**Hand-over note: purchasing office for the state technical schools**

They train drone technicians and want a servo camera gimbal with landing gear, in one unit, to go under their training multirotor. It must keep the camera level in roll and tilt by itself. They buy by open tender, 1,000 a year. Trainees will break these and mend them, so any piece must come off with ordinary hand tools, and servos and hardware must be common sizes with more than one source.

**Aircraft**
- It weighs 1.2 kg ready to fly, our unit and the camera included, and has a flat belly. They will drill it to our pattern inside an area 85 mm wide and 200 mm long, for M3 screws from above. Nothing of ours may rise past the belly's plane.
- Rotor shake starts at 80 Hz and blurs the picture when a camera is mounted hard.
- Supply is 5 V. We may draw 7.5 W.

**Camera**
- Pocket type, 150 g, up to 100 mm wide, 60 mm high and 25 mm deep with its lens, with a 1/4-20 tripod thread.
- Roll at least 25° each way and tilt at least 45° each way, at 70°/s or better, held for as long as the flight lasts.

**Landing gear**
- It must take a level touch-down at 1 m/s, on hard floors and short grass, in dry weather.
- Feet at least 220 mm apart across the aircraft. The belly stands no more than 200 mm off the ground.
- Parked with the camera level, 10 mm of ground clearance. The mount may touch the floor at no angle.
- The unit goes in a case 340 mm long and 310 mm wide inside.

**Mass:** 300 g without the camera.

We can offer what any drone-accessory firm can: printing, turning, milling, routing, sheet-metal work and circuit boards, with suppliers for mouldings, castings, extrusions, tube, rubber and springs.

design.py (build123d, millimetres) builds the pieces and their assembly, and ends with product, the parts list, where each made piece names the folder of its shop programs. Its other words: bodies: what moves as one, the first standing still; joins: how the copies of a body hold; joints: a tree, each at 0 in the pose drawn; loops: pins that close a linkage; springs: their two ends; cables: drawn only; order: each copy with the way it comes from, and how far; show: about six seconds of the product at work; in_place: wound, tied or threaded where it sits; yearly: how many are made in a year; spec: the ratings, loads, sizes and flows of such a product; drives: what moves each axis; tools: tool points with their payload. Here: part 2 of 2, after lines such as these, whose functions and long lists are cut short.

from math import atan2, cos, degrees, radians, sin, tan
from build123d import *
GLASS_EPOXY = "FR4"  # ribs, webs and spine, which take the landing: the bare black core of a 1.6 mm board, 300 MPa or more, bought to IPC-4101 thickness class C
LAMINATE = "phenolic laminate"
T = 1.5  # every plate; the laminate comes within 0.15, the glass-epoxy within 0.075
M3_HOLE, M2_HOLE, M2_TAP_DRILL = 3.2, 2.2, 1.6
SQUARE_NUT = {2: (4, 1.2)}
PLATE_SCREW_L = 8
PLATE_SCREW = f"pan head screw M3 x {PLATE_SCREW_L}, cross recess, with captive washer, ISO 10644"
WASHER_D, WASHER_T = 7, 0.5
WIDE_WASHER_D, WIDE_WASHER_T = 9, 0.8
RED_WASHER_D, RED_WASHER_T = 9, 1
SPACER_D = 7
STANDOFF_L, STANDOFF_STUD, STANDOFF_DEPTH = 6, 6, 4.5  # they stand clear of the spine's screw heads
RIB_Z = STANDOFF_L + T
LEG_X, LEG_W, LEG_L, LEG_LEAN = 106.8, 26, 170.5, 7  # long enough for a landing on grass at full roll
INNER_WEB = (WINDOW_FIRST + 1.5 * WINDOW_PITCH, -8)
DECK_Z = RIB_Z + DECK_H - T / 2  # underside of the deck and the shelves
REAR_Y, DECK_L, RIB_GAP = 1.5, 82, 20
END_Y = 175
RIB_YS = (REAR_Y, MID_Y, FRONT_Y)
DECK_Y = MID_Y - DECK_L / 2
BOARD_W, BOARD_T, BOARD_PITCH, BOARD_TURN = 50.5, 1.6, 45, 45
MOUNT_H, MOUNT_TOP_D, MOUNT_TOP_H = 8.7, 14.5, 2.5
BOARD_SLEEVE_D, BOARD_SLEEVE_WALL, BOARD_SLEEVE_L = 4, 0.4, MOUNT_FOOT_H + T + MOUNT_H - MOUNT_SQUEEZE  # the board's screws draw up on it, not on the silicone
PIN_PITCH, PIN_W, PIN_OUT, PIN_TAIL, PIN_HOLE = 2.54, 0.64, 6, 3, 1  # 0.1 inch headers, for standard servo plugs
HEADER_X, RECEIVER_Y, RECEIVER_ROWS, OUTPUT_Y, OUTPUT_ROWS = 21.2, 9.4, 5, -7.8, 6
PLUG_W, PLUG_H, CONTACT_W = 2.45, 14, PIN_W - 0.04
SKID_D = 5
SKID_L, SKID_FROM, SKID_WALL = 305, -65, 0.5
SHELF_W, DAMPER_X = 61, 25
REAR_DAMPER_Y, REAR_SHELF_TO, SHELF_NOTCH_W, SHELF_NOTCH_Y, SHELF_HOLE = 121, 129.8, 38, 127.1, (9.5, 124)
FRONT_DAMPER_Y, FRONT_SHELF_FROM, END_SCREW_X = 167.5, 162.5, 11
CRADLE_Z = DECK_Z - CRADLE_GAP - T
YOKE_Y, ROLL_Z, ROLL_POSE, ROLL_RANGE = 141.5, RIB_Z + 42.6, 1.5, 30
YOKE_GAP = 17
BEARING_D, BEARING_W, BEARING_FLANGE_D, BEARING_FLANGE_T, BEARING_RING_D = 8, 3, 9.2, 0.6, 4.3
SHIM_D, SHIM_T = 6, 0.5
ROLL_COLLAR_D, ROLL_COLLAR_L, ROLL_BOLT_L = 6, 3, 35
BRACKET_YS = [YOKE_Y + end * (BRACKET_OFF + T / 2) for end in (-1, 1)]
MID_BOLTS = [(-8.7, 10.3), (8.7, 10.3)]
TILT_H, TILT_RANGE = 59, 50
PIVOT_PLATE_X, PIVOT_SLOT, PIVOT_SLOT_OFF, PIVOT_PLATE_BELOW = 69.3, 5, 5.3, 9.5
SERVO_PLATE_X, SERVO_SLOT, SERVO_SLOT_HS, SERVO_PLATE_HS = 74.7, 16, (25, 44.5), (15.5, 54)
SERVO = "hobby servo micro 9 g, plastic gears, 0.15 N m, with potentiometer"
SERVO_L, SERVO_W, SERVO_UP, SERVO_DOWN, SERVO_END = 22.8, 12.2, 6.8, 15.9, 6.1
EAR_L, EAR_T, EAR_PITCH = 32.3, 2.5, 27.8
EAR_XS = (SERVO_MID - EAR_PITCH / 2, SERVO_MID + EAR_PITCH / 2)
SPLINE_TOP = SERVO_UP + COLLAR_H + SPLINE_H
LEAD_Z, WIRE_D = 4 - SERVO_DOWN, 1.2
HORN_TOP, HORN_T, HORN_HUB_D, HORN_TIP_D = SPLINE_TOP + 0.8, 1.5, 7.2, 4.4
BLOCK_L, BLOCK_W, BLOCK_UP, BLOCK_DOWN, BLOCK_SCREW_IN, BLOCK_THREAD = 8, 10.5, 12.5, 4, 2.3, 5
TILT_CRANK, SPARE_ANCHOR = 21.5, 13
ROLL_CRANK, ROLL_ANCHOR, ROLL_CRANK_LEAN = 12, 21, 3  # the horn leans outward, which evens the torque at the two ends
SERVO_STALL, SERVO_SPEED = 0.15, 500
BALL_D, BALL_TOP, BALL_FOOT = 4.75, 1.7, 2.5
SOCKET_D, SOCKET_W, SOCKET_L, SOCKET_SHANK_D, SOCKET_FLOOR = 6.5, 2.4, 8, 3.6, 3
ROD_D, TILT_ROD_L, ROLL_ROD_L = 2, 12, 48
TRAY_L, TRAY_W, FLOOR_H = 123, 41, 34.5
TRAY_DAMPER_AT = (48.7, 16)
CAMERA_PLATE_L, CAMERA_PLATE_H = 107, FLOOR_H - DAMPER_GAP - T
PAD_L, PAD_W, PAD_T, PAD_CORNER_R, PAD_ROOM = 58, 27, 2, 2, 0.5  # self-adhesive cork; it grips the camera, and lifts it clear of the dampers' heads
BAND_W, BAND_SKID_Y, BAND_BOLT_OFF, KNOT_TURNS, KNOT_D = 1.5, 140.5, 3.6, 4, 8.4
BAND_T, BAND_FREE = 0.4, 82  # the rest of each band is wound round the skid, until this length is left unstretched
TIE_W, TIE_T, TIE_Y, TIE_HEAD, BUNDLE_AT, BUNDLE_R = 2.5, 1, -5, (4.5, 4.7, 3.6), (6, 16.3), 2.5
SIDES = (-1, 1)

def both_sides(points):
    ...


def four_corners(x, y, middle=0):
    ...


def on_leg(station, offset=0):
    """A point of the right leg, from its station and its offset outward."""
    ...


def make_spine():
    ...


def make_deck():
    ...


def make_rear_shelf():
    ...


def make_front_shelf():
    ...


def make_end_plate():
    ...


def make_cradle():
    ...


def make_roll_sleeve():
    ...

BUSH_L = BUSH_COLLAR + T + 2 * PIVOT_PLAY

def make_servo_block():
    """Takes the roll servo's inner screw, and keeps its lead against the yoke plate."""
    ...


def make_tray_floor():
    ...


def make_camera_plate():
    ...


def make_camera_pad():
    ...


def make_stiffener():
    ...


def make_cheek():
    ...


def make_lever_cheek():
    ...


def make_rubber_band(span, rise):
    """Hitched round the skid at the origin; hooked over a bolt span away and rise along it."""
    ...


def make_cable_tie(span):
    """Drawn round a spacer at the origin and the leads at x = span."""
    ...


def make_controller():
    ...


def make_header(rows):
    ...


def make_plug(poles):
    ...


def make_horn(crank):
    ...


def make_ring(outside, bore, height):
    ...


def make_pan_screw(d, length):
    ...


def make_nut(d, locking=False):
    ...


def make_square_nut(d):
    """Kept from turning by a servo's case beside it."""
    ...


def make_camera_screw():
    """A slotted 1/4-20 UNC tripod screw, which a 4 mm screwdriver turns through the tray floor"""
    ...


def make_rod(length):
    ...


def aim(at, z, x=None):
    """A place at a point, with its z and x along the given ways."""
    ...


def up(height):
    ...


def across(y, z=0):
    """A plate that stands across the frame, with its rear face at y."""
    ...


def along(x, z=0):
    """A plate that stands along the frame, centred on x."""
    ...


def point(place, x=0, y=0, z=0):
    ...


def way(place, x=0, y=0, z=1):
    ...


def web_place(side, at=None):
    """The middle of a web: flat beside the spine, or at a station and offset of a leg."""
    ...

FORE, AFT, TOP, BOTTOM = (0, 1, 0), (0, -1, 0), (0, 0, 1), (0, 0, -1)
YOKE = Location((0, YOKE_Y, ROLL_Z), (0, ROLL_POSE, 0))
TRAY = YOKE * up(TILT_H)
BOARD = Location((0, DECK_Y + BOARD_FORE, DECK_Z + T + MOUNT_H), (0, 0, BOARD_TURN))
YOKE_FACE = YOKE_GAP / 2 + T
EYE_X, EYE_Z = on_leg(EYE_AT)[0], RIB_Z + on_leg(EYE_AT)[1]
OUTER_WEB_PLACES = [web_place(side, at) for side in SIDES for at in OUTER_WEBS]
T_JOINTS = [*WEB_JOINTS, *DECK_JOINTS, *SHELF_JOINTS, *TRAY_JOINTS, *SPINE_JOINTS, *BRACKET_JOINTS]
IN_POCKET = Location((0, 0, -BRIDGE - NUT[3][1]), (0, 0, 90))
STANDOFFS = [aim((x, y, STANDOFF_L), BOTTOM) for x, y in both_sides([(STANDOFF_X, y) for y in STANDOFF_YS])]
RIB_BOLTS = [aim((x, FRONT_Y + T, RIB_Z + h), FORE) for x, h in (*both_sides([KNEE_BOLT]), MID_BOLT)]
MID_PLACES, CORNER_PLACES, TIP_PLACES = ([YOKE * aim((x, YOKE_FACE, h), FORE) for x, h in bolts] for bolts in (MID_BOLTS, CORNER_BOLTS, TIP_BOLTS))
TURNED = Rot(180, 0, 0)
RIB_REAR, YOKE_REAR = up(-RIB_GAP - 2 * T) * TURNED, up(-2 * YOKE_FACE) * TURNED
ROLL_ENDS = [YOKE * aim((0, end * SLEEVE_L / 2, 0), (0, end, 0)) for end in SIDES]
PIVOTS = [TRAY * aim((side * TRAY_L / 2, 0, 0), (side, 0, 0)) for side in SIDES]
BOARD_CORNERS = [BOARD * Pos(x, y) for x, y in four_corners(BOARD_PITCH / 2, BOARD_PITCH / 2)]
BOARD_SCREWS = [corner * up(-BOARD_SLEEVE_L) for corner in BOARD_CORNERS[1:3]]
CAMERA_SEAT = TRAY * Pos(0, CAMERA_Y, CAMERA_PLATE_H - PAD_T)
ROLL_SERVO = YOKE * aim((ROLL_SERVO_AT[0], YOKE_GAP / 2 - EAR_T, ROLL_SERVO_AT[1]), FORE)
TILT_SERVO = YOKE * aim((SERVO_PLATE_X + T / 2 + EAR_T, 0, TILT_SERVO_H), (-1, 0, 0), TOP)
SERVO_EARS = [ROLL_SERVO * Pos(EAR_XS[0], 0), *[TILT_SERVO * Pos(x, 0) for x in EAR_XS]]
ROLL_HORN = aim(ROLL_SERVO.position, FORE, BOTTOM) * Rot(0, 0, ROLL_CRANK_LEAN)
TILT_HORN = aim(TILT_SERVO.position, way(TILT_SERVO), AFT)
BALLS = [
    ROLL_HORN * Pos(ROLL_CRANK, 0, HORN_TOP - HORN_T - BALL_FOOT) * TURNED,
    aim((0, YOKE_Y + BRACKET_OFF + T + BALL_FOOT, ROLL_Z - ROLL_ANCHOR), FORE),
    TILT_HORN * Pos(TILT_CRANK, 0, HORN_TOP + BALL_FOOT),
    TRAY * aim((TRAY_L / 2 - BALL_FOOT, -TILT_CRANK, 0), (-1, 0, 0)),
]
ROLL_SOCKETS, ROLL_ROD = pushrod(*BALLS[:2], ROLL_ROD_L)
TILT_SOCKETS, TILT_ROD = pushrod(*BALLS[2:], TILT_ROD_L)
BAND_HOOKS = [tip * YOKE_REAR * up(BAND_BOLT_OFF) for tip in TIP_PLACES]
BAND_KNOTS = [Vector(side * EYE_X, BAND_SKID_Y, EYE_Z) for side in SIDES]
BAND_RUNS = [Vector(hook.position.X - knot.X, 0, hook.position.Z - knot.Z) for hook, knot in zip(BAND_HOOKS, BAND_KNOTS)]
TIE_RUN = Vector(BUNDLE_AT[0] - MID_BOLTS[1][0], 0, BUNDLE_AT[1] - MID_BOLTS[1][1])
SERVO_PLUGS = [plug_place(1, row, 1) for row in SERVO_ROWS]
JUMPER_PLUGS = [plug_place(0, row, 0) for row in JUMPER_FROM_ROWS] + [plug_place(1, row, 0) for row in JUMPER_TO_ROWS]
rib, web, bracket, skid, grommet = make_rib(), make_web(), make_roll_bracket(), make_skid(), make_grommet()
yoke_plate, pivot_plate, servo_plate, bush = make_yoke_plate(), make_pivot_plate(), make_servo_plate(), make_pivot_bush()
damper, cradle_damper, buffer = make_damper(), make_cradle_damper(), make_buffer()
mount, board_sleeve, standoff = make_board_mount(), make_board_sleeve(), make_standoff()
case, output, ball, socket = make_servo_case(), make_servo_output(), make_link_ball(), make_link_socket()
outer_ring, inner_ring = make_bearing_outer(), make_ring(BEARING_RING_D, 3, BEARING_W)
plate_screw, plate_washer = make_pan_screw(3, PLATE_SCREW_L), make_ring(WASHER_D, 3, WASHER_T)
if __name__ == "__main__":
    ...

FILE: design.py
    m3x16, m3x20, m3x30, m2x4, m2x6, m2x8 = (make_pan_screw(*size) for size in ((3, 16), (3, 20), (3, 30), (2, 4), (2, 6), (2, 8)))
    nut, lock_nut = make_nut(3), make_nut(3, locking=True)
    small_nut, square_nut = make_nut(2), make_square_nut(2)
    washer, wide_washer = make_ring(WASHER_D, M3_HOLE, WASHER_T), make_ring(WIDE_WASHER_D, M3_HOLE, WIDE_WASHER_T)
    red_washer, shim = make_ring(RED_WASHER_D, M3_HOLE, RED_WASHER_T), make_ring(SHIM_D, 3, SHIM_T)
    rib_spacer, yoke_spacer, tip_spacer = (make_ring(SPACER_D, M3_HOLE, length) for length in (RIB_GAP, YOKE_GAP, YOKE_GAP - 2 * RED_WASHER_T))
    band = make_rubber_band((BAND_RUNS[0].length + BAND_RUNS[1].length) / 2, BAND_HOOKS[0].position.Y - BAND_SKID_Y)
    servo_plug, jumper_plug = make_plug(3), make_plug(1)

    assembly = Compound(children=[
        up(RIB_Z - T) * make_spine(),  # Spine-1
        *[place * standoff for place in STANDOFFS],  # Standoff
        *[place * up(-T) * TURNED * nut for place in STANDOFFS],  # Standoff nut
        *[across(y, RIB_Z) * rib for y in RIB_YS],  # Rib
        *[place * up(-T / 2) * web for place in OUTER_WEB_PLACES],  # Web
        *[web_place(side, at) * up(-T / 2) * web for side in SIDES for at in (INNER_WEB, None)],  # Web
        Pos(0, DECK_Y, DECK_Z) * make_deck(),  # Deck-1
        up(DECK_Z) * make_rear_shelf(),  # Rear shelf-1
        up(DECK_Z) * make_front_shelf(),  # Front shelf-1
        across(END_Y, RIB_Z) * make_end_plate(),  # End plate-1
        *[aim((side * EYE_X, y, EYE_Z), FORE) * grommet for y in RIB_YS for side in SIDES],  # Skid grommet
        *[aim((side * EYE_X, SKID_FROM, EYE_Z), FORE) * skid for side in SIDES],  # Skid
        *[joint * up(T + WASHER_T) * plate_screw for joint in T_JOINTS],  # Plate screw
        *[joint * IN_POCKET * nut for joint in T_JOINTS],  # Plate nut
        *[joint * up(T) * plate_washer for joint in T_JOINTS],  # Plate washer
        *[bolt * up(-T - RIB_GAP) * rib_spacer for bolt in RIB_BOLTS],  # Rib spacer
        *[bolt * m3x30 for bolt in RIB_BOLTS],  # Rib bolt
        *[bolt * RIB_REAR * washer for bolt in RIB_BOLTS],  # Rib washer
        *[bolt * RIB_REAR * up(WASHER_T) * nut for bolt in RIB_BOLTS],  # Rib nut

        up(CRADLE_Z) * make_cradle(),  # Cradle-1
        *[Pos(x, y, CRADLE_Z) * cradle_damper for x, y in both_sides([(DAMPER_X, REAR_DAMPER_Y), (DAMPER_X, FRONT_DAMPER_Y)])],  # Cradle damper
        *[across(y - T / 2, CRADLE_Z + T) * bracket for y in BRACKET_YS],  # Roll bracket
        *[end * outer_ring for end in ROLL_ENDS],  # Bearing outer ring
        *[end * inner_ring for end in ROLL_ENDS],  # Bearing inner ring
        *[end * up(BEARING_W) * shim for end in ROLL_ENDS],  # Shim
        ROLL_ENDS[0] * TURNED * make_roll_sleeve(),  # Roll sleeve-1
        *[end * up(BEARING_W + SHIM_T + T) * wide_washer for end in ROLL_ENDS],  # Wide washer
        ROLL_ENDS[0] * up(BEARING_W + SHIM_T + T + WIDE_WASHER_T) * make_ring(ROLL_COLLAR_D, M3_HOLE, ROLL_COLLAR_L),  # Roll collar-1
        ROLL_ENDS[0] * up(BEARING_W + SHIM_T + T + WIDE_WASHER_T + ROLL_COLLAR_L) * make_pan_screw(3, ROLL_BOLT_L),  # Roll bolt-1
        ROLL_ENDS[1] * up(BEARING_W + SHIM_T + T + WIDE_WASHER_T) * lock_nut,  # Lock nut-1

        *[YOKE * across(y) * yoke_plate for y in (-YOKE_FACE, YOKE_GAP / 2)],  # Yoke plate
        *[YOKE * along(side * PIVOT_PLATE_X, TILT_H) * pivot_plate for side in SIDES],  # Pivot plate
        *[YOKE * along(side * SERVO_PLATE_X) * servo_plate for side in SIDES],  # Servo plate
        *[bolt * up(-T - YOKE_GAP) * yoke_spacer for bolt in (*MID_PLACES, *CORNER_PLACES)],  # Yoke spacer
        *[bolt * up(RED_WASHER_T - T - YOKE_GAP) * tip_spacer for bolt in TIP_PLACES],  # Tip spacer
        *[bolt * face * red_washer for face in (up(0), YOKE_REAR) for bolt in MID_PLACES],  # Red washer
        *[bolt * up(z) * red_washer for z in (-T - RED_WASHER_T, -T - YOKE_GAP) for bolt in TIP_PLACES],  # Red washer
        *[bolt * up(RED_WASHER_T) * m3x30 for bolt in MID_PLACES],  # Yoke bolt
        *[bolt * m3x30 for bolt in (*CORNER_PLACES, *TIP_PLACES)],  # Yoke bolt
        *[bolt * YOKE_REAR * washer for bolt in CORNER_PLACES],  # Yoke washer
        *[bolt * YOKE_REAR * up(lift) * nut for bolts, lift in ((MID_PLACES, RED_WASHER_T), (CORNER_PLACES, WASHER_T), (TIP_PLACES, 0)) for bolt in bolts],  # Yoke nut

        *[servo * case for servo in (ROLL_SERVO, TILT_SERVO)],  # Servo case
        *[horn * output for horn in (ROLL_HORN, TILT_HORN)],  # Servo output
        ROLL_HORN * make_horn(ROLL_CRANK),  # Roll horn-1
        TILT_HORN * make_horn(TILT_CRANK),  # Tilt horn-1
        *[horn * up(HORN_TOP) * m2x4 for horn in (ROLL_HORN, TILT_HORN)],  # Horn screw
        ROLL_SERVO * aim((EAR_XS[1] - BLOCK_SCREW_IN, 0, 0), (1, 0, 0), TOP) * make_servo_block(),  # Servo block-1
        ROLL_SERVO * Pos(EAR_XS[1], 0, EAR_T + T) * m2x8,  # Block screw-1
        *[ear * TURNED * m2x6 for ear in SERVO_EARS],  # Servo screw
        *[ear * up(EAR_T + T) * square_nut for ear in SERVO_EARS],  # Servo nut
        *[place * ball for place in BALLS],  # Link ball
        *[place * socket for place in (*ROLL_SOCKETS, *TILT_SOCKETS)],  # Link socket
        ROLL_ROD * make_rod(ROLL_ROD_L),  # Roll pushrod-1
        TILT_ROD * make_rod(TILT_ROD_L),  # Tilt pushrod-1
        *[place * aim((SOCKET_L, 0, 0), (1, 0, 0)) * small_nut for place in (ROLL_SOCKETS[1], TILT_SOCKETS[1])],  # Jam nut
        *[place * up(BALL_TOP) * m2x8 for place in BALLS],  # Link screw
        *[place * up(-BALL_FOOT - T) * TURNED * small_nut for place in BALLS],  # Link nut

        TRAY * up(FLOOR_H) * make_tray_floor(),  # Tray floor-1
        TRAY * across(-T / 2, FLOOR_H + T) * make_stiffener(),  # Stiffener-1
        TRAY * along(-(TRAY_L + T) / 2) * make_cheek(),  # Cheek-1
        TRAY * along((TRAY_L + T) / 2) * make_lever_cheek(),  # Lever cheek-1
        TRAY * up(CAMERA_PLATE_H) * make_camera_plate(),  # Camera plate-1
        CAMERA_SEAT * make_camera_pad(),  # Camera pad-1
        CAMERA_SEAT * up(PAD_T + T) * make_camera_screw(),  # Camera screw-1
        *[TRAY * Pos(x, y, CAMERA_PLATE_H) * damper for x, y in four_corners(*TRAY_DAMPER_AT)],  # Damper
        *[TRAY * Pos(0, side * TRAY_DAMPER_AT[1], CAMERA_PLATE_H) * buffer for side in SIDES],  # Buffer
        *[pivot * up(T) * bush for pivot in PIVOTS],  # Pivot bush
        *[pivot * TURNED * washer for pivot in PIVOTS],  # Pivot washer
        *[pivot * TURNED * up(WASHER_T) * m3x16 for pivot in PIVOTS],  # Pivot screw
        *[pivot * up(T + BUSH_L) * wide_washer for pivot in PIVOTS],  # Wide washer
        *[pivot * up(T + BUSH_L + WIDE_WASHER_T) * lock_nut for pivot in PIVOTS],  # Lock nut

        BOARD * make_controller(),  # Controller-1
        *[corner * up(-MOUNT_H - T) * mount for corner in BOARD_CORNERS],  # Board mount
        *[place * board_sleeve for place in BOARD_SCREWS],  # Board sleeve
        *[place * TURNED * wide_washer for place in BOARD_SCREWS],  # Wide washer
        *[place * TURNED * up(WIDE_WASHER_T) * m3x20 for place in BOARD_SCREWS],  # Board screw
        *[place * up(BOARD_SLEEVE_L + BOARD_T) * lock_nut for place in BOARD_SCREWS],  # Board nut
        BOARD * Pos(HEADER_X, RECEIVER_Y, BOARD_T) * make_header(RECEIVER_ROWS),  # Receiver header-1
        BOARD * Pos(HEADER_X, OUTPUT_Y, BOARD_T) * make_header(OUTPUT_ROWS),  # Output header-1
        *[place * servo_plug for place in SERVO_PLUGS],  # Servo plug
        *[place * jumper_plug for place in JUMPER_PLUGS],  # Jumper plug
        YOKE * aim((MID_BOLTS[1][0], TIE_Y, MID_BOLTS[1][1]), AFT, TIE_RUN) * make_cable_tie(TIE_RUN.length),  # Cable tie-1
        *[aim(knot, FORE, run) * band for knot, run in zip(BAND_KNOTS, BAND_RUNS)],  # Rubber band
    ])


def copies(name, *numbers):
    return [f"{name}-{n}" for n in numbers]


def run_of(name, first, last):
    return copies(name, *range(first, last + 1))


def made(name, material=LAMINATE, finish="#16130f plastic"):
    return {name: {"folder": name.lower().replace(" ", "_"), "material": material, "finish": finish}}


def bought(what, *names, **more):
    return {name: {"bought": what, **more} for name in names}


def put(names, come_from, travel=12):
    return {"put": [names] if isinstance(names, str) else names, "from": come_from, "travel": travel}


def drive(joint, n, ratio):
    peak = SERVO_STALL * ratio
    return {"joint": joint, "by": [f"Servo case-{n}", f"Servo output-{n}"], "rated": round(peak / 2, 3), "peak": round(peak, 2), "speed": round(SERVO_SPEED / ratio, -1)}


def screwed(first, last, side):
    """The steps for T-joints whose plates are tabbed together: one hand holds a nut in its pocket from the side, the other drives its screw."""
    steps = []
    for n in range(first, last + 1):
        steps += [put(f"Plate nut-{n}", side, 6), put([f"Plate screw-{n}", f"Plate washer-{n}"], way(T_JOINTS[n - 1]), 9)]
    return steps


def linked(n):
    """The steps that fix a link's ball."""
    return [put(f"Link screw-{n}", way(BALLS[n - 1]), 9), put(f"Link nut-{n}", way(BALLS[n - 1], z=-1), 2.2)]


def rod_group(name, rod, nut, place, first):
    ends = [(n, way(place, z=side)) for n, side in enumerate(SIDES, first)]
    return {"group": name, "steps": [{"put": [rod]}, put(nut, way(place), 7), *[put([f"Link socket-{n}", f"Link ball-{n}"], out, 6) for n, out in ends]]}


def pivot_group(name, cheek, n):
    out, back = way(PIVOTS[n - 1]), way(PIVOTS[n - 1], z=-1)
    return {"group": name, "steps": [
        {"put": [cheek]}, put(f"Pivot washer-{n}", back, 3), put(f"Pivot screw-{n}", back, 18), put(f"Pivot bush-{n}", out, 16),
        put(f"Pivot plate-{n}", out), put(f"Wide washer-{n + 2}", out), put(f"Lock nut-{n + 1}", out)]}


def lead(route):
    """A flat servo lead of three cores, along (body, point, the way across it)."""
    colours = {-1: "#e8922a plastic", 0: "#c8351c plastic", 1: "#5a2e14 plastic"}  # signal, plus, ground
    return [wire([(body, Vector(at) + Vector(wide) * k * WIRE_D) for body, at, wide in route], colour) for k, colour in colours.items()]


def wire(route, finish, d=WIRE_D):
    spots = [Vector(at) for _, at in route]
    legs = [(b - a).normalized() for a, b in zip(spots, spots[1:])]
    ways = [(a + b).normalized() for a, b in zip(legs[:1] + legs, legs + legs[-1:])]
    return {"d": d, "finish": finish, "through": [[body, tuple(at), tuple(run)] for (body, _), at, run in zip(route, spots, ways)]}


def in_yoke(*route):
    return [("yoke", point(YOKE, *at), way(YOKE, *Vector(wide).normalized())) for at, wide in route]


def in_frame(*route):
    return [("frame", point(up(RIB_Z), *at), Vector(wide).normalized()) for at, wide in route]


def into_plug(plug):
    spread = PIN_PITCH / WIRE_D
    return [("frame", point(plug, z=PLUG_H + rise), way(plug, wide, 0, 0)) for rise, wide in ((5, 0.85 * spread), (1.5, spread), (-1, spread))]


def jumper(start, end, route):
    ends = [[point(plug, z=PLUG_H + rise) for rise in (-1, 1.5)] for plug in (start, end)]
    return wire([("frame", at) for at in (*ends[0], *[point(BOARD, *at) for at in route], *reversed(ends[1]))], "#c8281e plastic", 1.3)


RIGHT, LEFT = (1, 0, 0), (-1, 0, 0)
YOKE_TOP, YOKE_BOTTOM, YOKE_RIGHT, YOKE_LEFT = way(YOKE), way(YOKE, z=-1), way(YOKE, 1, 0, 0), way(YOKE, -1, 0, 0)
OUTSIDE_LEFT, OUTSIDE_RIGHT = way(OUTER_WEB_PLACES[0], z=-1), way(OUTER_WEB_PLACES[2], z=-1)
ROLL_LEAD = [
    *[("yoke", point(ROLL_SERVO, SERVO_END + out, 0, LEAD_Z), YOKE_TOP) for out in (-1, 6, 12)],
    *in_yoke(((-22, -3, 3), TOP), ((-11, 2, 3.6), (0, 1, 1)), ((-4, 4.5, 6), FORE), ((0, 5, 11.5), (1, 1, 0)), ((3.5, 2.5, 16.2), RIGHT),
             ((5.8, -3, 15.7), RIGHT), ((6, -7, 15.7), RIGHT), ((6.5, -11.5, 15.8), RIGHT)),
    *in_frame(((14, 121, 56.5), RIGHT), ((17.5, 109, 49.5), RIGHT), ((14, 99, 40.5), (1, -1, 0)), ((5, 96, 32.5), AFT), ((-4, 95, 23.5), AFT),
              ((-8, 95, 12.5), AFT), ((0, 95, 5), AFT), ((14, 95, 9.5), AFT), ((26, 94, 27.5), AFT), ((29, 86, 50.5), (-1, -1, 0)),
              ((25, 78, 67.5), LEFT), ((19, 69, 71.5), (-1, 0.3, 0)), ((18, 60, 65.5), (0, 1, 0.3))),
    *into_plug(SERVO_PLUGS[0]),
]
TILT_LEAD = [
    *[("yoke", point(TILT_SERVO, SERVO_END + out, 0, LEAD_Z), FORE) for out in (-1, 2)],
    *in_yoke(((89.5, 2, 53), (-1, 1, 0)), ((88, 7, 54), LEFT), ((86.5, 10, 46), LEFT), ((86, 10, 30), LEFT), ((84.5, 5.5, 17.5), (-1, -1, 0)), ((77, 1, 13), AFT),
             ((67, -2, 10.5), AFT), ((50, -5.5, 11.5), (0, -1, 1)), ((30, -4, 13), AFT), ((18, 1.5, 17), AFT), ((10, 2, 18), (1, -1, 0)),
             ((6.3, -3, 17), RIGHT), ((6.3, -7, 17), RIGHT), ((7.5, -11.5, 17.2), RIGHT)),
    *in_frame(((18, 117, 61.5), RIGHT), ((23.5, 99, 63.5), RIGHT), ((25.5, 80, 63.5), RIGHT), ((26.5, 65, 68.5), RIGHT), ((24, 55, 65.5), (1, 0.6, 0))),
    *into_plug(SERVO_PLUGS[1]),
]

product = {
    "name": "Two-axis servo camera gimbal with landing gear",
    "yearly": 1000,
    "pieces": {
        **made("Spine", GLASS_EPOXY), **made("Rib", GLASS_EPOXY), **made("Web", GLASS_EPOXY), **made("Deck"), **made("Rear shelf"), **made("Front shelf"), **made("End plate"),
        **made("Cradle"), **made("Roll bracket"), **made("Yoke plate"), **made("Pivot plate"), **made("Servo plate"),
        **made("Tray floor"), **made("Stiffener"), **made("Cheek"), **made("Lever cheek"), **made("Camera plate"),
        **made("Roll sleeve", "aluminium 6061-T6", "aluminium"),
        **made("Pivot bush", "acetal (POM)", "white plastic"),
        **made("Servo block", "acetal (POM)", "white plastic"),
        **made("Board sleeve", "brass C260", "brass"),
        **made("Camera pad", "cork", "cork"),
        **made("Damper", "silicone", "#85838a rubber"),
        **made("Cradle damper", "silicone", "#85838a rubber"),
        **made("Board mount", "silicone", "#85838a rubber"),
        **made("Buffer", "silicone", "#e3cf58 rubber"),
        **made("Controller", "FR4", "green"),
        **bought(PLATE_SCREW, "Plate screw", material="steel", finish="zinc steel", grams=0.7,
                 threads=[{"male": True, "d": 3, "pitch": 0.5, "from": [0, 0, -WASHER_T], "to": [0, 0, -PLATE_SCREW_L]}]),
        **bought(PLATE_SCREW, "Plate washer", material="steel", finish="zinc steel", grams=0.12),
        **bought("ISO7045 M3x16", "Pivot screw"),
        **bought("ISO7045 M3x20", "Board screw"),
        **bought("ISO7045 M3x30", "Rib bolt", "Yoke bolt"),
        **bought("ISO7045 M2x8", "Block screw", "Link screw"),
        **bought("ISO7045 M2x6", "Servo screw"),
        **bought("ISO7045 M2x4", "Horn screw"),
        **bought(f"ISO7045 M3x{ROLL_BOLT_L}", "Roll bolt"),
        **bought("ISO4032 M3", "Plate nut", "Rib nut", "Yoke nut", "Standoff nut"),  # drawn to 0.1 N m and set with thread lock, which stays off the servos' cases
        **bought("ISO4032 M2", "Link nut", "Jam nut"),
        **bought("square thin nut DIN 562 M2", "Servo nut", material="steel", finish="zinc steel", grams=0.12,
                 threads=[{"male": False, "d": 2, "pitch": 0.4, "from": [0, 0, 0], "to": [0, 0, SQUARE_NUT[2][1]]}]),
        **bought(f"male-female hexagon standoff M3 x {STANDOFF_L} + {STANDOFF_STUD}, 5.5 across flats, aluminium", "Standoff", material="aluminium", finish="aluminium", grams=0.45,
                 threads=[{"male": True, "d": 3, "pitch": 0.5, "from": [0, 0, 0], "to": [0, 0, -STANDOFF_STUD]},
                          {"male": False, "d": 3, "pitch": 0.5, "from": [0, 0, STANDOFF_L], "to": [0, 0, STANDOFF_L - STANDOFF_DEPTH]}]),
        **bought("tripod screw 1/4-20 UNC x 8, low slotted head 10 x 2.5, stainless", "Camera screw", material="stainless steel", finish="steel", grams=3),
        **bought("ISO10511 M3", "Lock nut", "Board nut"),
        **bought("ISO7089 M3", "Rib washer", "Yoke washer", "Pivot washer"),
        **bought(f"ROD M2x{ROLL_ROD_L}", "Roll pushrod"),
        **bought(f"ROD M2x{TILT_ROD_L}", "Tilt pushrod"),
        **bought("large washer ISO7093 M3, 9 x 0.8", "Wide washer", material="steel", finish="zinc steel", grams=0.35),
        **bought("shim ring 3 x 6 x 0.5, steel, DIN 988", "Shim", material="steel", finish="steel", grams=0.08),
        **bought("aluminium round spacer M3 x 3, plain, outside 6", "Roll collar", material="aluminium", finish="aluminium", grams=0.16),
        **bought("fibre washer M3, 3.2 x 9 x 1", "Red washer", material="vulcanised fibre", finish="#c8452f plastic", grams=0.07),
        **bought("round spacer M3 x 20, bore 3.2, outside 7, nylon", "Rib spacer", material="pa66", finish="natural white nylon", grams=0.69),
        **bought("round spacer M3 x 17, bore 3.2, outside 7, nylon", "Yoke spacer", material="pa66", finish="natural white nylon", grams=0.59),
        **bought("round spacer M3 x 15, bore 3.2, outside 7, nylon", "Tip spacer", material="pa66", finish="natural white nylon", grams=0.52),
        **bought(f"pultruded carbon fibre tube {SKID_D} x {SKID_D - 2 * SKID_WALL:g} x {SKID_L}", "Skid", material="carbon fibre", finish="black plastic", grams=3.3),
        **bought("rubber grommet AN931-3-5, bore 4.75, outside 11.1, for a 7.9 mm hole in a 1.5 mm panel", "Skid grommet", material="rubber", finish="black rubber", grams=0.35, flexible=True),
        **bought("flanged ball bearing MF83ZZ, 3 x 8 x 3", "Bearing outer ring", material="steel", finish="steel", grams=0.55),
        **bought("flanged ball bearing MF83ZZ, 3 x 8 x 3", "Bearing inner ring", material="steel", finish="steel", grams=0.17),
        **bought(SERVO, "Servo case", material="PC", finish="#14248c plastic", grams=8.5),
        **bought(SERVO, "Servo output", material="pa66", finish="white plastic", grams=0.5,
                 threads=[{"male": False, "d": 2, "pitch": 0.4, "from": [0, 0, SPLINE_TOP], "to": [0, 0, SPLINE_TOP - 4.5]}]),
        **bought(f"servo horn, single arm {ROLL_CRANK} mm, 21 teeth", "Roll horn", material="pa66", finish="white plastic", grams=0.25),
        **bought(f"servo horn, single arm {TILT_CRANK} mm, 21 teeth", "Tilt horn", material="pa66", finish="white plastic", grams=0.3),
        **bought("ball link M2, ball 4.75 with stand-off", "Link ball", material="brass", finish="nickel", grams=0.35),
        **bought("ball link M2, ball 4.75 with stand-off", "Link socket", material="pa66", finish="black plastic", grams=0.1,
                 threads=[{"male": False, "d": 2, "pitch": 0.4, "from": [SOCKET_L, 0, 0], "to": [SOCKET_FLOOR, 0, 0]}]),
        **bought("pin header 3x5, 2.54 mm pitch, straight, 3 A", "Receiver header", material="pbt and brass", finish="black plastic", grams=0.9),
        **bought("pin header 3x6, 2.54 mm pitch, straight, 3 A", "Output header", material="pbt and brass", finish="black plastic", grams=1.1),
        **bought("servo plug, 3 poles, 2.54 mm pitch, 3 A", "Servo plug", material="pa66 and brass", finish="black plastic", grams=0.4),
        **bought("jumper plug, 1 pole, 2.54 mm pitch, 3 A", "Jumper plug", material="pa66 and brass", finish="black plastic", grams=0.15),
        **bought("cable tie 2.5 x 100, nylon, 80 N", "Cable tie", material="pa66", finish="black plastic", grams=0.2, flexible=True),
        **bought(f"rubber band 200 x {BAND_W} x {BAND_T}, natural latex, {BAND_FREE} mm left free, 0.7 N at 117 mm", "Rubber band", material="rubber", finish="#d2a45e rubber", grams=0.25, flexible=True),
    },
    "bodies": {
        "frame": ["Spine-1"],
        "yoke": [*copies("Yoke plate", 1, 2), *copies("Pivot plate", 1, 2), *copies("Servo plate", 1, 2), *copies("Bearing outer ring", 1, 2),
                 *run_of("Yoke spacer", 1, 4), *copies("Tip spacer", 1, 2), *run_of("Red washer", 1, 8), *run_of("Yoke bolt", 1, 6),
                 *copies("Yoke washer", 1, 2), *run_of("Yoke nut", 1, 6), *copies("Servo case", 1, 2), *run_of("Servo screw", 1, 3), "Block screw-1",
                 *run_of("Servo nut", 1, 3), "Servo block-1", "Cable tie-1"],
        "tray": ["Tray floor-1", "Stiffener-1", "Cheek-1", "Lever cheek-1", "Camera plate-1", "Camera pad-1", "Camera screw-1", *run_of("Damper", 1, 4), *copies("Buffer", 1, 2),
                 *copies("Plate screw", 17, 18), *copies("Plate nut", 17, 18), *copies("Plate washer", 17, 18), *copies("Pivot bush", 1, 2),
                 *copies("Pivot washer", 1, 2), *copies("Pivot screw", 1, 2), *copies("Wide washer", 3, 4), *copies("Lock nut", 2, 3),
                 "Link ball-4", "Link screw-4", "Link nut-4"],
        "roll horn": ["Servo output-1", "Roll horn-1", "Horn screw-1", "Link ball-1", "Link screw-1", "Link nut-1"],
        "roll rod": ["Roll pushrod-1", *copies("Link socket", 1, 2), "Jam nut-1"],
        "tilt horn": ["Servo output-2", "Tilt horn-1", "Horn screw-2", "Link ball-3", "Link screw-3", "Link nut-3"],
        "tilt rod": ["Tilt pushrod-1", *copies("Link socket", 3, 4), "Jam nut-2"],
    },
    "joins": [
        *[[f"Skid grommet-{n + 1}", f"Rib-{n // 2 + 1}", "snap"] for n in range(6)],
        *[[f"Skid-{n % 2 + 1}", f"Skid grommet-{n + 1}", "press"] for n in range(6)],
        *[[f"Cradle damper-{n}", plate, "snap"] for n in (1, 2) for plate in ("Rear shelf-1", "Cradle-1")],
        *[[f"Cradle damper-{n}", plate, "snap"] for n in (3, 4) for plate in ("Front shelf-1", "Cradle-1")],
        *[[f"Damper-{n}", plate, "snap"] for n in range(1, 5) for plate in ("Tray floor-1", "Camera plate-1")],
        *[[f"Buffer-{n}", "Camera plate-1", "snap"] for n in (1, 2)],
        ["Camera pad-1", "Camera plate-1", "glue"],
        ["Camera screw-1", "Camera pad-1", "clamp"],
        *[[f"Board mount-{n}", "Deck-1", "snap"] for n in range(1, 5)],
        *[[f"Bearing outer ring-{n}", f"Yoke plate-{n}", "press"] for n in (1, 2)],
        *[[header, "Controller-1", "solder"] for header in ("Receiver header-1", "Output header-1")],
        *[[plug, "Output header-1", "press"] for plug in (*copies("Servo plug", 1, 2), *copies("Jumper plug", 3, 4))],
        *[[plug, "Receiver header-1", "press"] for plug in copies("Jumper plug", 1, 2)],
        *[[f"Rubber band-{n}", f"Skid-{n}", "tie"] for n in (1, 2)],
        ["Cable tie-1", "Yoke spacer-2", "tie"],
    ],
    # The ranges are the controller's end points
    "joints": [
        {"name": "roll", "type": "hinge", "on": "frame", "moves": "yoke", "at": point(YOKE), "axis": FORE, "range": [-ROLL_RANGE - ROLL_POSE, ROLL_RANGE - ROLL_POSE]},
        {"name": "tilt", "type": "hinge", "on": "yoke", "moves": "tray", "at": point(TRAY), "axis": YOKE_RIGHT, "range": [-TILT_RANGE, TILT_RANGE]},
        {"name": "roll servo", "type": "hinge", "on": "yoke", "moves": "roll horn", "at": point(ROLL_HORN, z=SPLINE_TOP), "axis": FORE},
        {"name": "roll link", "type": "hinge", "on": "roll horn", "moves": "roll rod", "at": point(BALLS[0]), "axis": FORE},
        {"name": "tilt servo", "type": "hinge", "on": "yoke", "moves": "tilt horn", "at": point(TILT_HORN, z=SPLINE_TOP), "axis": YOKE_RIGHT},
        {"name": "tilt link", "type": "hinge", "on": "tilt horn", "moves": "tilt rod", "at": point(BALLS[2]), "axis": YOKE_RIGHT},
    ],
    "loops": [
        {"between": ["roll rod", "frame"], "type": "ball", "at": point(BALLS[1]), "axis": FORE},
        {"between": ["tilt rod", "tray"], "type": "ball", "at": point(BALLS[3]), "axis": YOKE_RIGHT},
    ],
    # A servo holds half of its stall torque for long. Roll is given at level, where its ratio is least; it rises to 2.5 and 4.1 at the ends
    "drives": [drive("roll", 1, ROLL_ANCHOR / ROLL_CRANK), drive("tilt", 2, 1)],
    "tools": [{"on": "Camera pad-1", "at": point(CAMERA_SEAT), "payload_kg": 0.15}],  # a pocket camera
    # The bands are just taut at level, and centre the yoke. At 30 degrees they pull with 0.4 and 0.7 N; with the camera's weight that is 0.16 N m
    # at the joint and 0.064 N m at the servo, which holds 0.075 for long. Both are drawn at one mean length
    "springs": [{"copy": f"Rubber band-{n + 1}", "from": ["frame", tuple(BAND_KNOTS[n])], "to": ["yoke", point(BAND_HOOKS[n])]} for n in (0, 1)],

    # 5 V, 3 A: from the aircraft's regulator, plugged into the output header's first row; it feeds the processor and both servos (0.7 A each, stalled).
    # 5 V, 500 mA: from the USB socket, through a resettable fuse and a diode, for setting up on the bench.
    # 3.3 V, 150 mA: from the board's own regulator, for the gyro and the accelerometer.
    # Roll and tilt servo: driver and potentiometer are inside each; a three-core lead brings ground, 5 V and the pulse from the output header.
    # The two red jumpers carry those pulses from the processor's pins on the receiver header to the servos' rows.
    # There is no brake and no stop button: pulling the supply plug stops both drives.
    "cables": [
        *lead(ROLL_LEAD), *lead(TILT_LEAD),
        jumper(JUMPER_PLUGS[0], JUMPER_PLUGS[2], [(15.5, 6, 24), (11, -1, 17), (6, -9, 13), (1, -7, 12), (0.5, 1, 12), (3, 8, 12), (-1.5, 12.5, 12), (-6, 8, 12), (-4, -2, 13), (2, -13, 14), (11, -14, 20), (15.5, -11, 24)]),
        jumper(JUMPER_PLUGS[1], JUMPER_PLUGS[3], [(16, 3, 23.5), (12, -4, 17), (8, -11, 12), (9, -17, 15), (13.5, -17, 23)]),
    ],
    "order": [
        rod_group("roll rod", "Roll pushrod-1", "Jam nut-1", ROLL_ROD, 1),
        rod_group("tilt rod", "Tilt pushrod-1", "Jam nut-2", TILT_ROD, 3),
        pivot_group("left pivot", "Cheek-1", 1),
        pivot_group("right pivot", "Lever cheek-1", 2),
        {"group": "tray", "steps": [
            {"put": ["Camera plate-1"]}, put("Camera pad-1", YOKE_BOTTOM), put(["Camera screw-1", *run_of("Damper", 1, 4), *copies("Buffer", 1, 2)], YOKE_TOP),
            put("Tray floor-1", YOKE_TOP), put("Stiffener-1", YOKE_TOP),
            put("@left pivot", YOKE_LEFT), *screwed(17, 17, YOKE_BOTTOM), put("@right pivot", YOKE_RIGHT), *screwed(18, 18, YOKE_BOTTOM)]},
        {"group": "tilt servo", "steps": [
            {"put": ["Servo plate-2"]}, put(["Servo case-2", "Servo output-2"], YOKE_RIGHT, 20), put(copies("Servo screw", 2, 3), YOKE_RIGHT, 25),
            put(copies("Servo nut", 2, 3), YOKE_LEFT), put("Tilt horn-1", YOKE_LEFT), put("Horn screw-2", YOKE_LEFT)]},
        {"group": "roll linkage", "steps": [{"put": ["Roll bracket-2"]}, put("@roll rod", FORE), *linked(2), put("Roll horn-1", FORE), *linked(1)]},
        {"group": "rear yoke plate", "steps": [{"put": ["Yoke plate-1"]}, put(["Bearing outer ring-1", "Bearing inner ring-1"], FORE)]},
        {"group": "roll axle", "steps": [
            {"put": ["Roll bolt-1"]},
            *[put(name, FORE, ROLL_BOLT_L + 2) for name in ("Roll collar-1", "Wide washer-1", "Roll bracket-1", "Shim-1", "@rear yoke plate", "Roll sleeve-1")]]},
        {"group": "yoke", "steps": [
            {"put": ["Yoke plate-2"]}, put(["Bearing outer ring-2", "Bearing inner ring-2"], AFT), put(["Servo case-1", "Servo output-1"], AFT, 20),
            put("Servo screw-1", AFT, 25), put("Servo nut-1", FORE), put("Servo block-1", AFT, 20), put("Block screw-1", FORE),
            put(copies("Red washer", 1, 2), FORE), put(run_of("Yoke bolt", 1, 6), FORE, 32),
            put(["Servo plate-1"], AFT, 35), put("@tilt servo", AFT, 35), put("@tray", AFT, 60),
            put(copies("Red washer", 5, 6), AFT, 32), put([*run_of("Yoke spacer", 1, 4), *copies("Tip spacer", 1, 2)], AFT, 32),
            put(copies("Red washer", 7, 8), AFT, 15), put("@roll axle", AFT, 40),
            put([*copies("Red washer", 3, 4), *copies("Yoke washer", 1, 2)], AFT), put(run_of("Yoke nut", 1, 6), AFT),
            put("@tilt rod", YOKE_LEFT, 20), *linked(3), *linked(4),
            put("Shim-2", FORE), put("@roll linkage", FORE), put("Horn screw-1", FORE), put("Wide washer-2", FORE), put("Lock nut-1", FORE)]},
        {"group": "gimbal", "steps": [
            {"put": ["Cradle-1"]}, put(run_of("Cradle damper", 1, 4), TOP), put("Front shelf-1", TOP), put("@yoke", TOP, 40), *screwed(27, 27, AFT), *screwed(28, 28, FORE),
            {"put": ["Rear shelf-1"], "path": [[0, 0, 6], [0, -25, 0]]},
            put("End plate-1", FORE), *screwed(15, 16, TOP), put("Rib-3", AFT), *screwed(13, 14, TOP)]},
        {"group": "controller", "steps": [{"put": ["Controller-1"]}, put(["Receiver header-1", "Output header-1"], TOP)]},
        {"group": "spine", "steps": [
            {"put": ["Spine-1"]}, *[step for n in range(1, len(STANDOFFS) + 1) for step in (put(f"Standoff-{n}", BOTTOM), put(f"Standoff nut-{n}", TOP))]]},
        {"put": ["Deck-1"]}, put(run_of("Board mount", 1, 4), TOP), put(copies("Board sleeve", 1, 2), TOP, 14), put("@controller", TOP),
        put(copies("Wide washer", 5, 6), BOTTOM), put(copies("Board screw", 1, 2), BOTTOM, 22), put(copies("Board nut", 1, 2), TOP),
        put("Rib-2", FORE), *screwed(11, 12, TOP),
        put([*run_of("Web", 1, 8), *run_of("Rib spacer", 1, 3)], FORE, 25), *screwed(1, 2, OUTSIDE_LEFT), *screwed(3, 4, OUTSIDE_RIGHT),
        put("@gimbal", FORE, 30), *screwed(5, 6, OUTSIDE_LEFT), *screwed(7, 8, OUTSIDE_RIGHT),
        put(run_of("Rib bolt", 1, 3), FORE, 32), put(run_of("Rib washer", 1, 3), AFT), put(run_of("Rib nut", 1, 3), AFT),
        put("Rib-1", AFT), *screwed(9, 10, TOP),
        put("@spine", BOTTOM), *screwed(19, 22, AFT), *screwed(23, 26, FORE),
        put(run_of("Skid grommet", 1, 6), AFT, 8), put(copies("Skid", 1, 2), AFT, 245),
        put([*copies("Servo plug", 1, 2), *copies("Jumper plug", 1)], TOP), put(copies("Jumper plug", 2, 3, 4), TOP),
        {"put": ["Cable tie-1"], "in_place": "tied"}, {"put": copies("Rubber band", 1, 2), "in_place": "tied"},
    ],
    "show": [
        {"move": {"roll": 27, "tilt": 0}, "seconds": 1},
        {"move": {"roll": -30, "tilt": 20}, "seconds": 1.5},
        {"move": {"roll": 0, "tilt": TILT_RANGE}, "seconds": 1.2},
        {"move": {"roll": 12, "tilt": -40}, "seconds": 1.5},
        {"move": {"roll": 0, "tilt": 0}, "seconds": 1},
    ],
    # The mass is an estimate, without the camera. The loads are a touch-down at 1 m/s under a 1.2 kg aircraft, on each front foot: 266 MPa at the ribs' T-slots
    "spec": {"grams": 352, "volts": 5, "watts": 7.5,
             "loads": [{"on": f"Rib-{n}", "newtons": 135, "way": BOTTOM, "at": (side * on_leg(LEG_L)[0], RIB_YS[n - 1] + T / 2, RIB_Z + on_leg(LEG_L)[1] + LEG_W / 2)}
                       for n in (2, 3) for side in SIDES]},
}
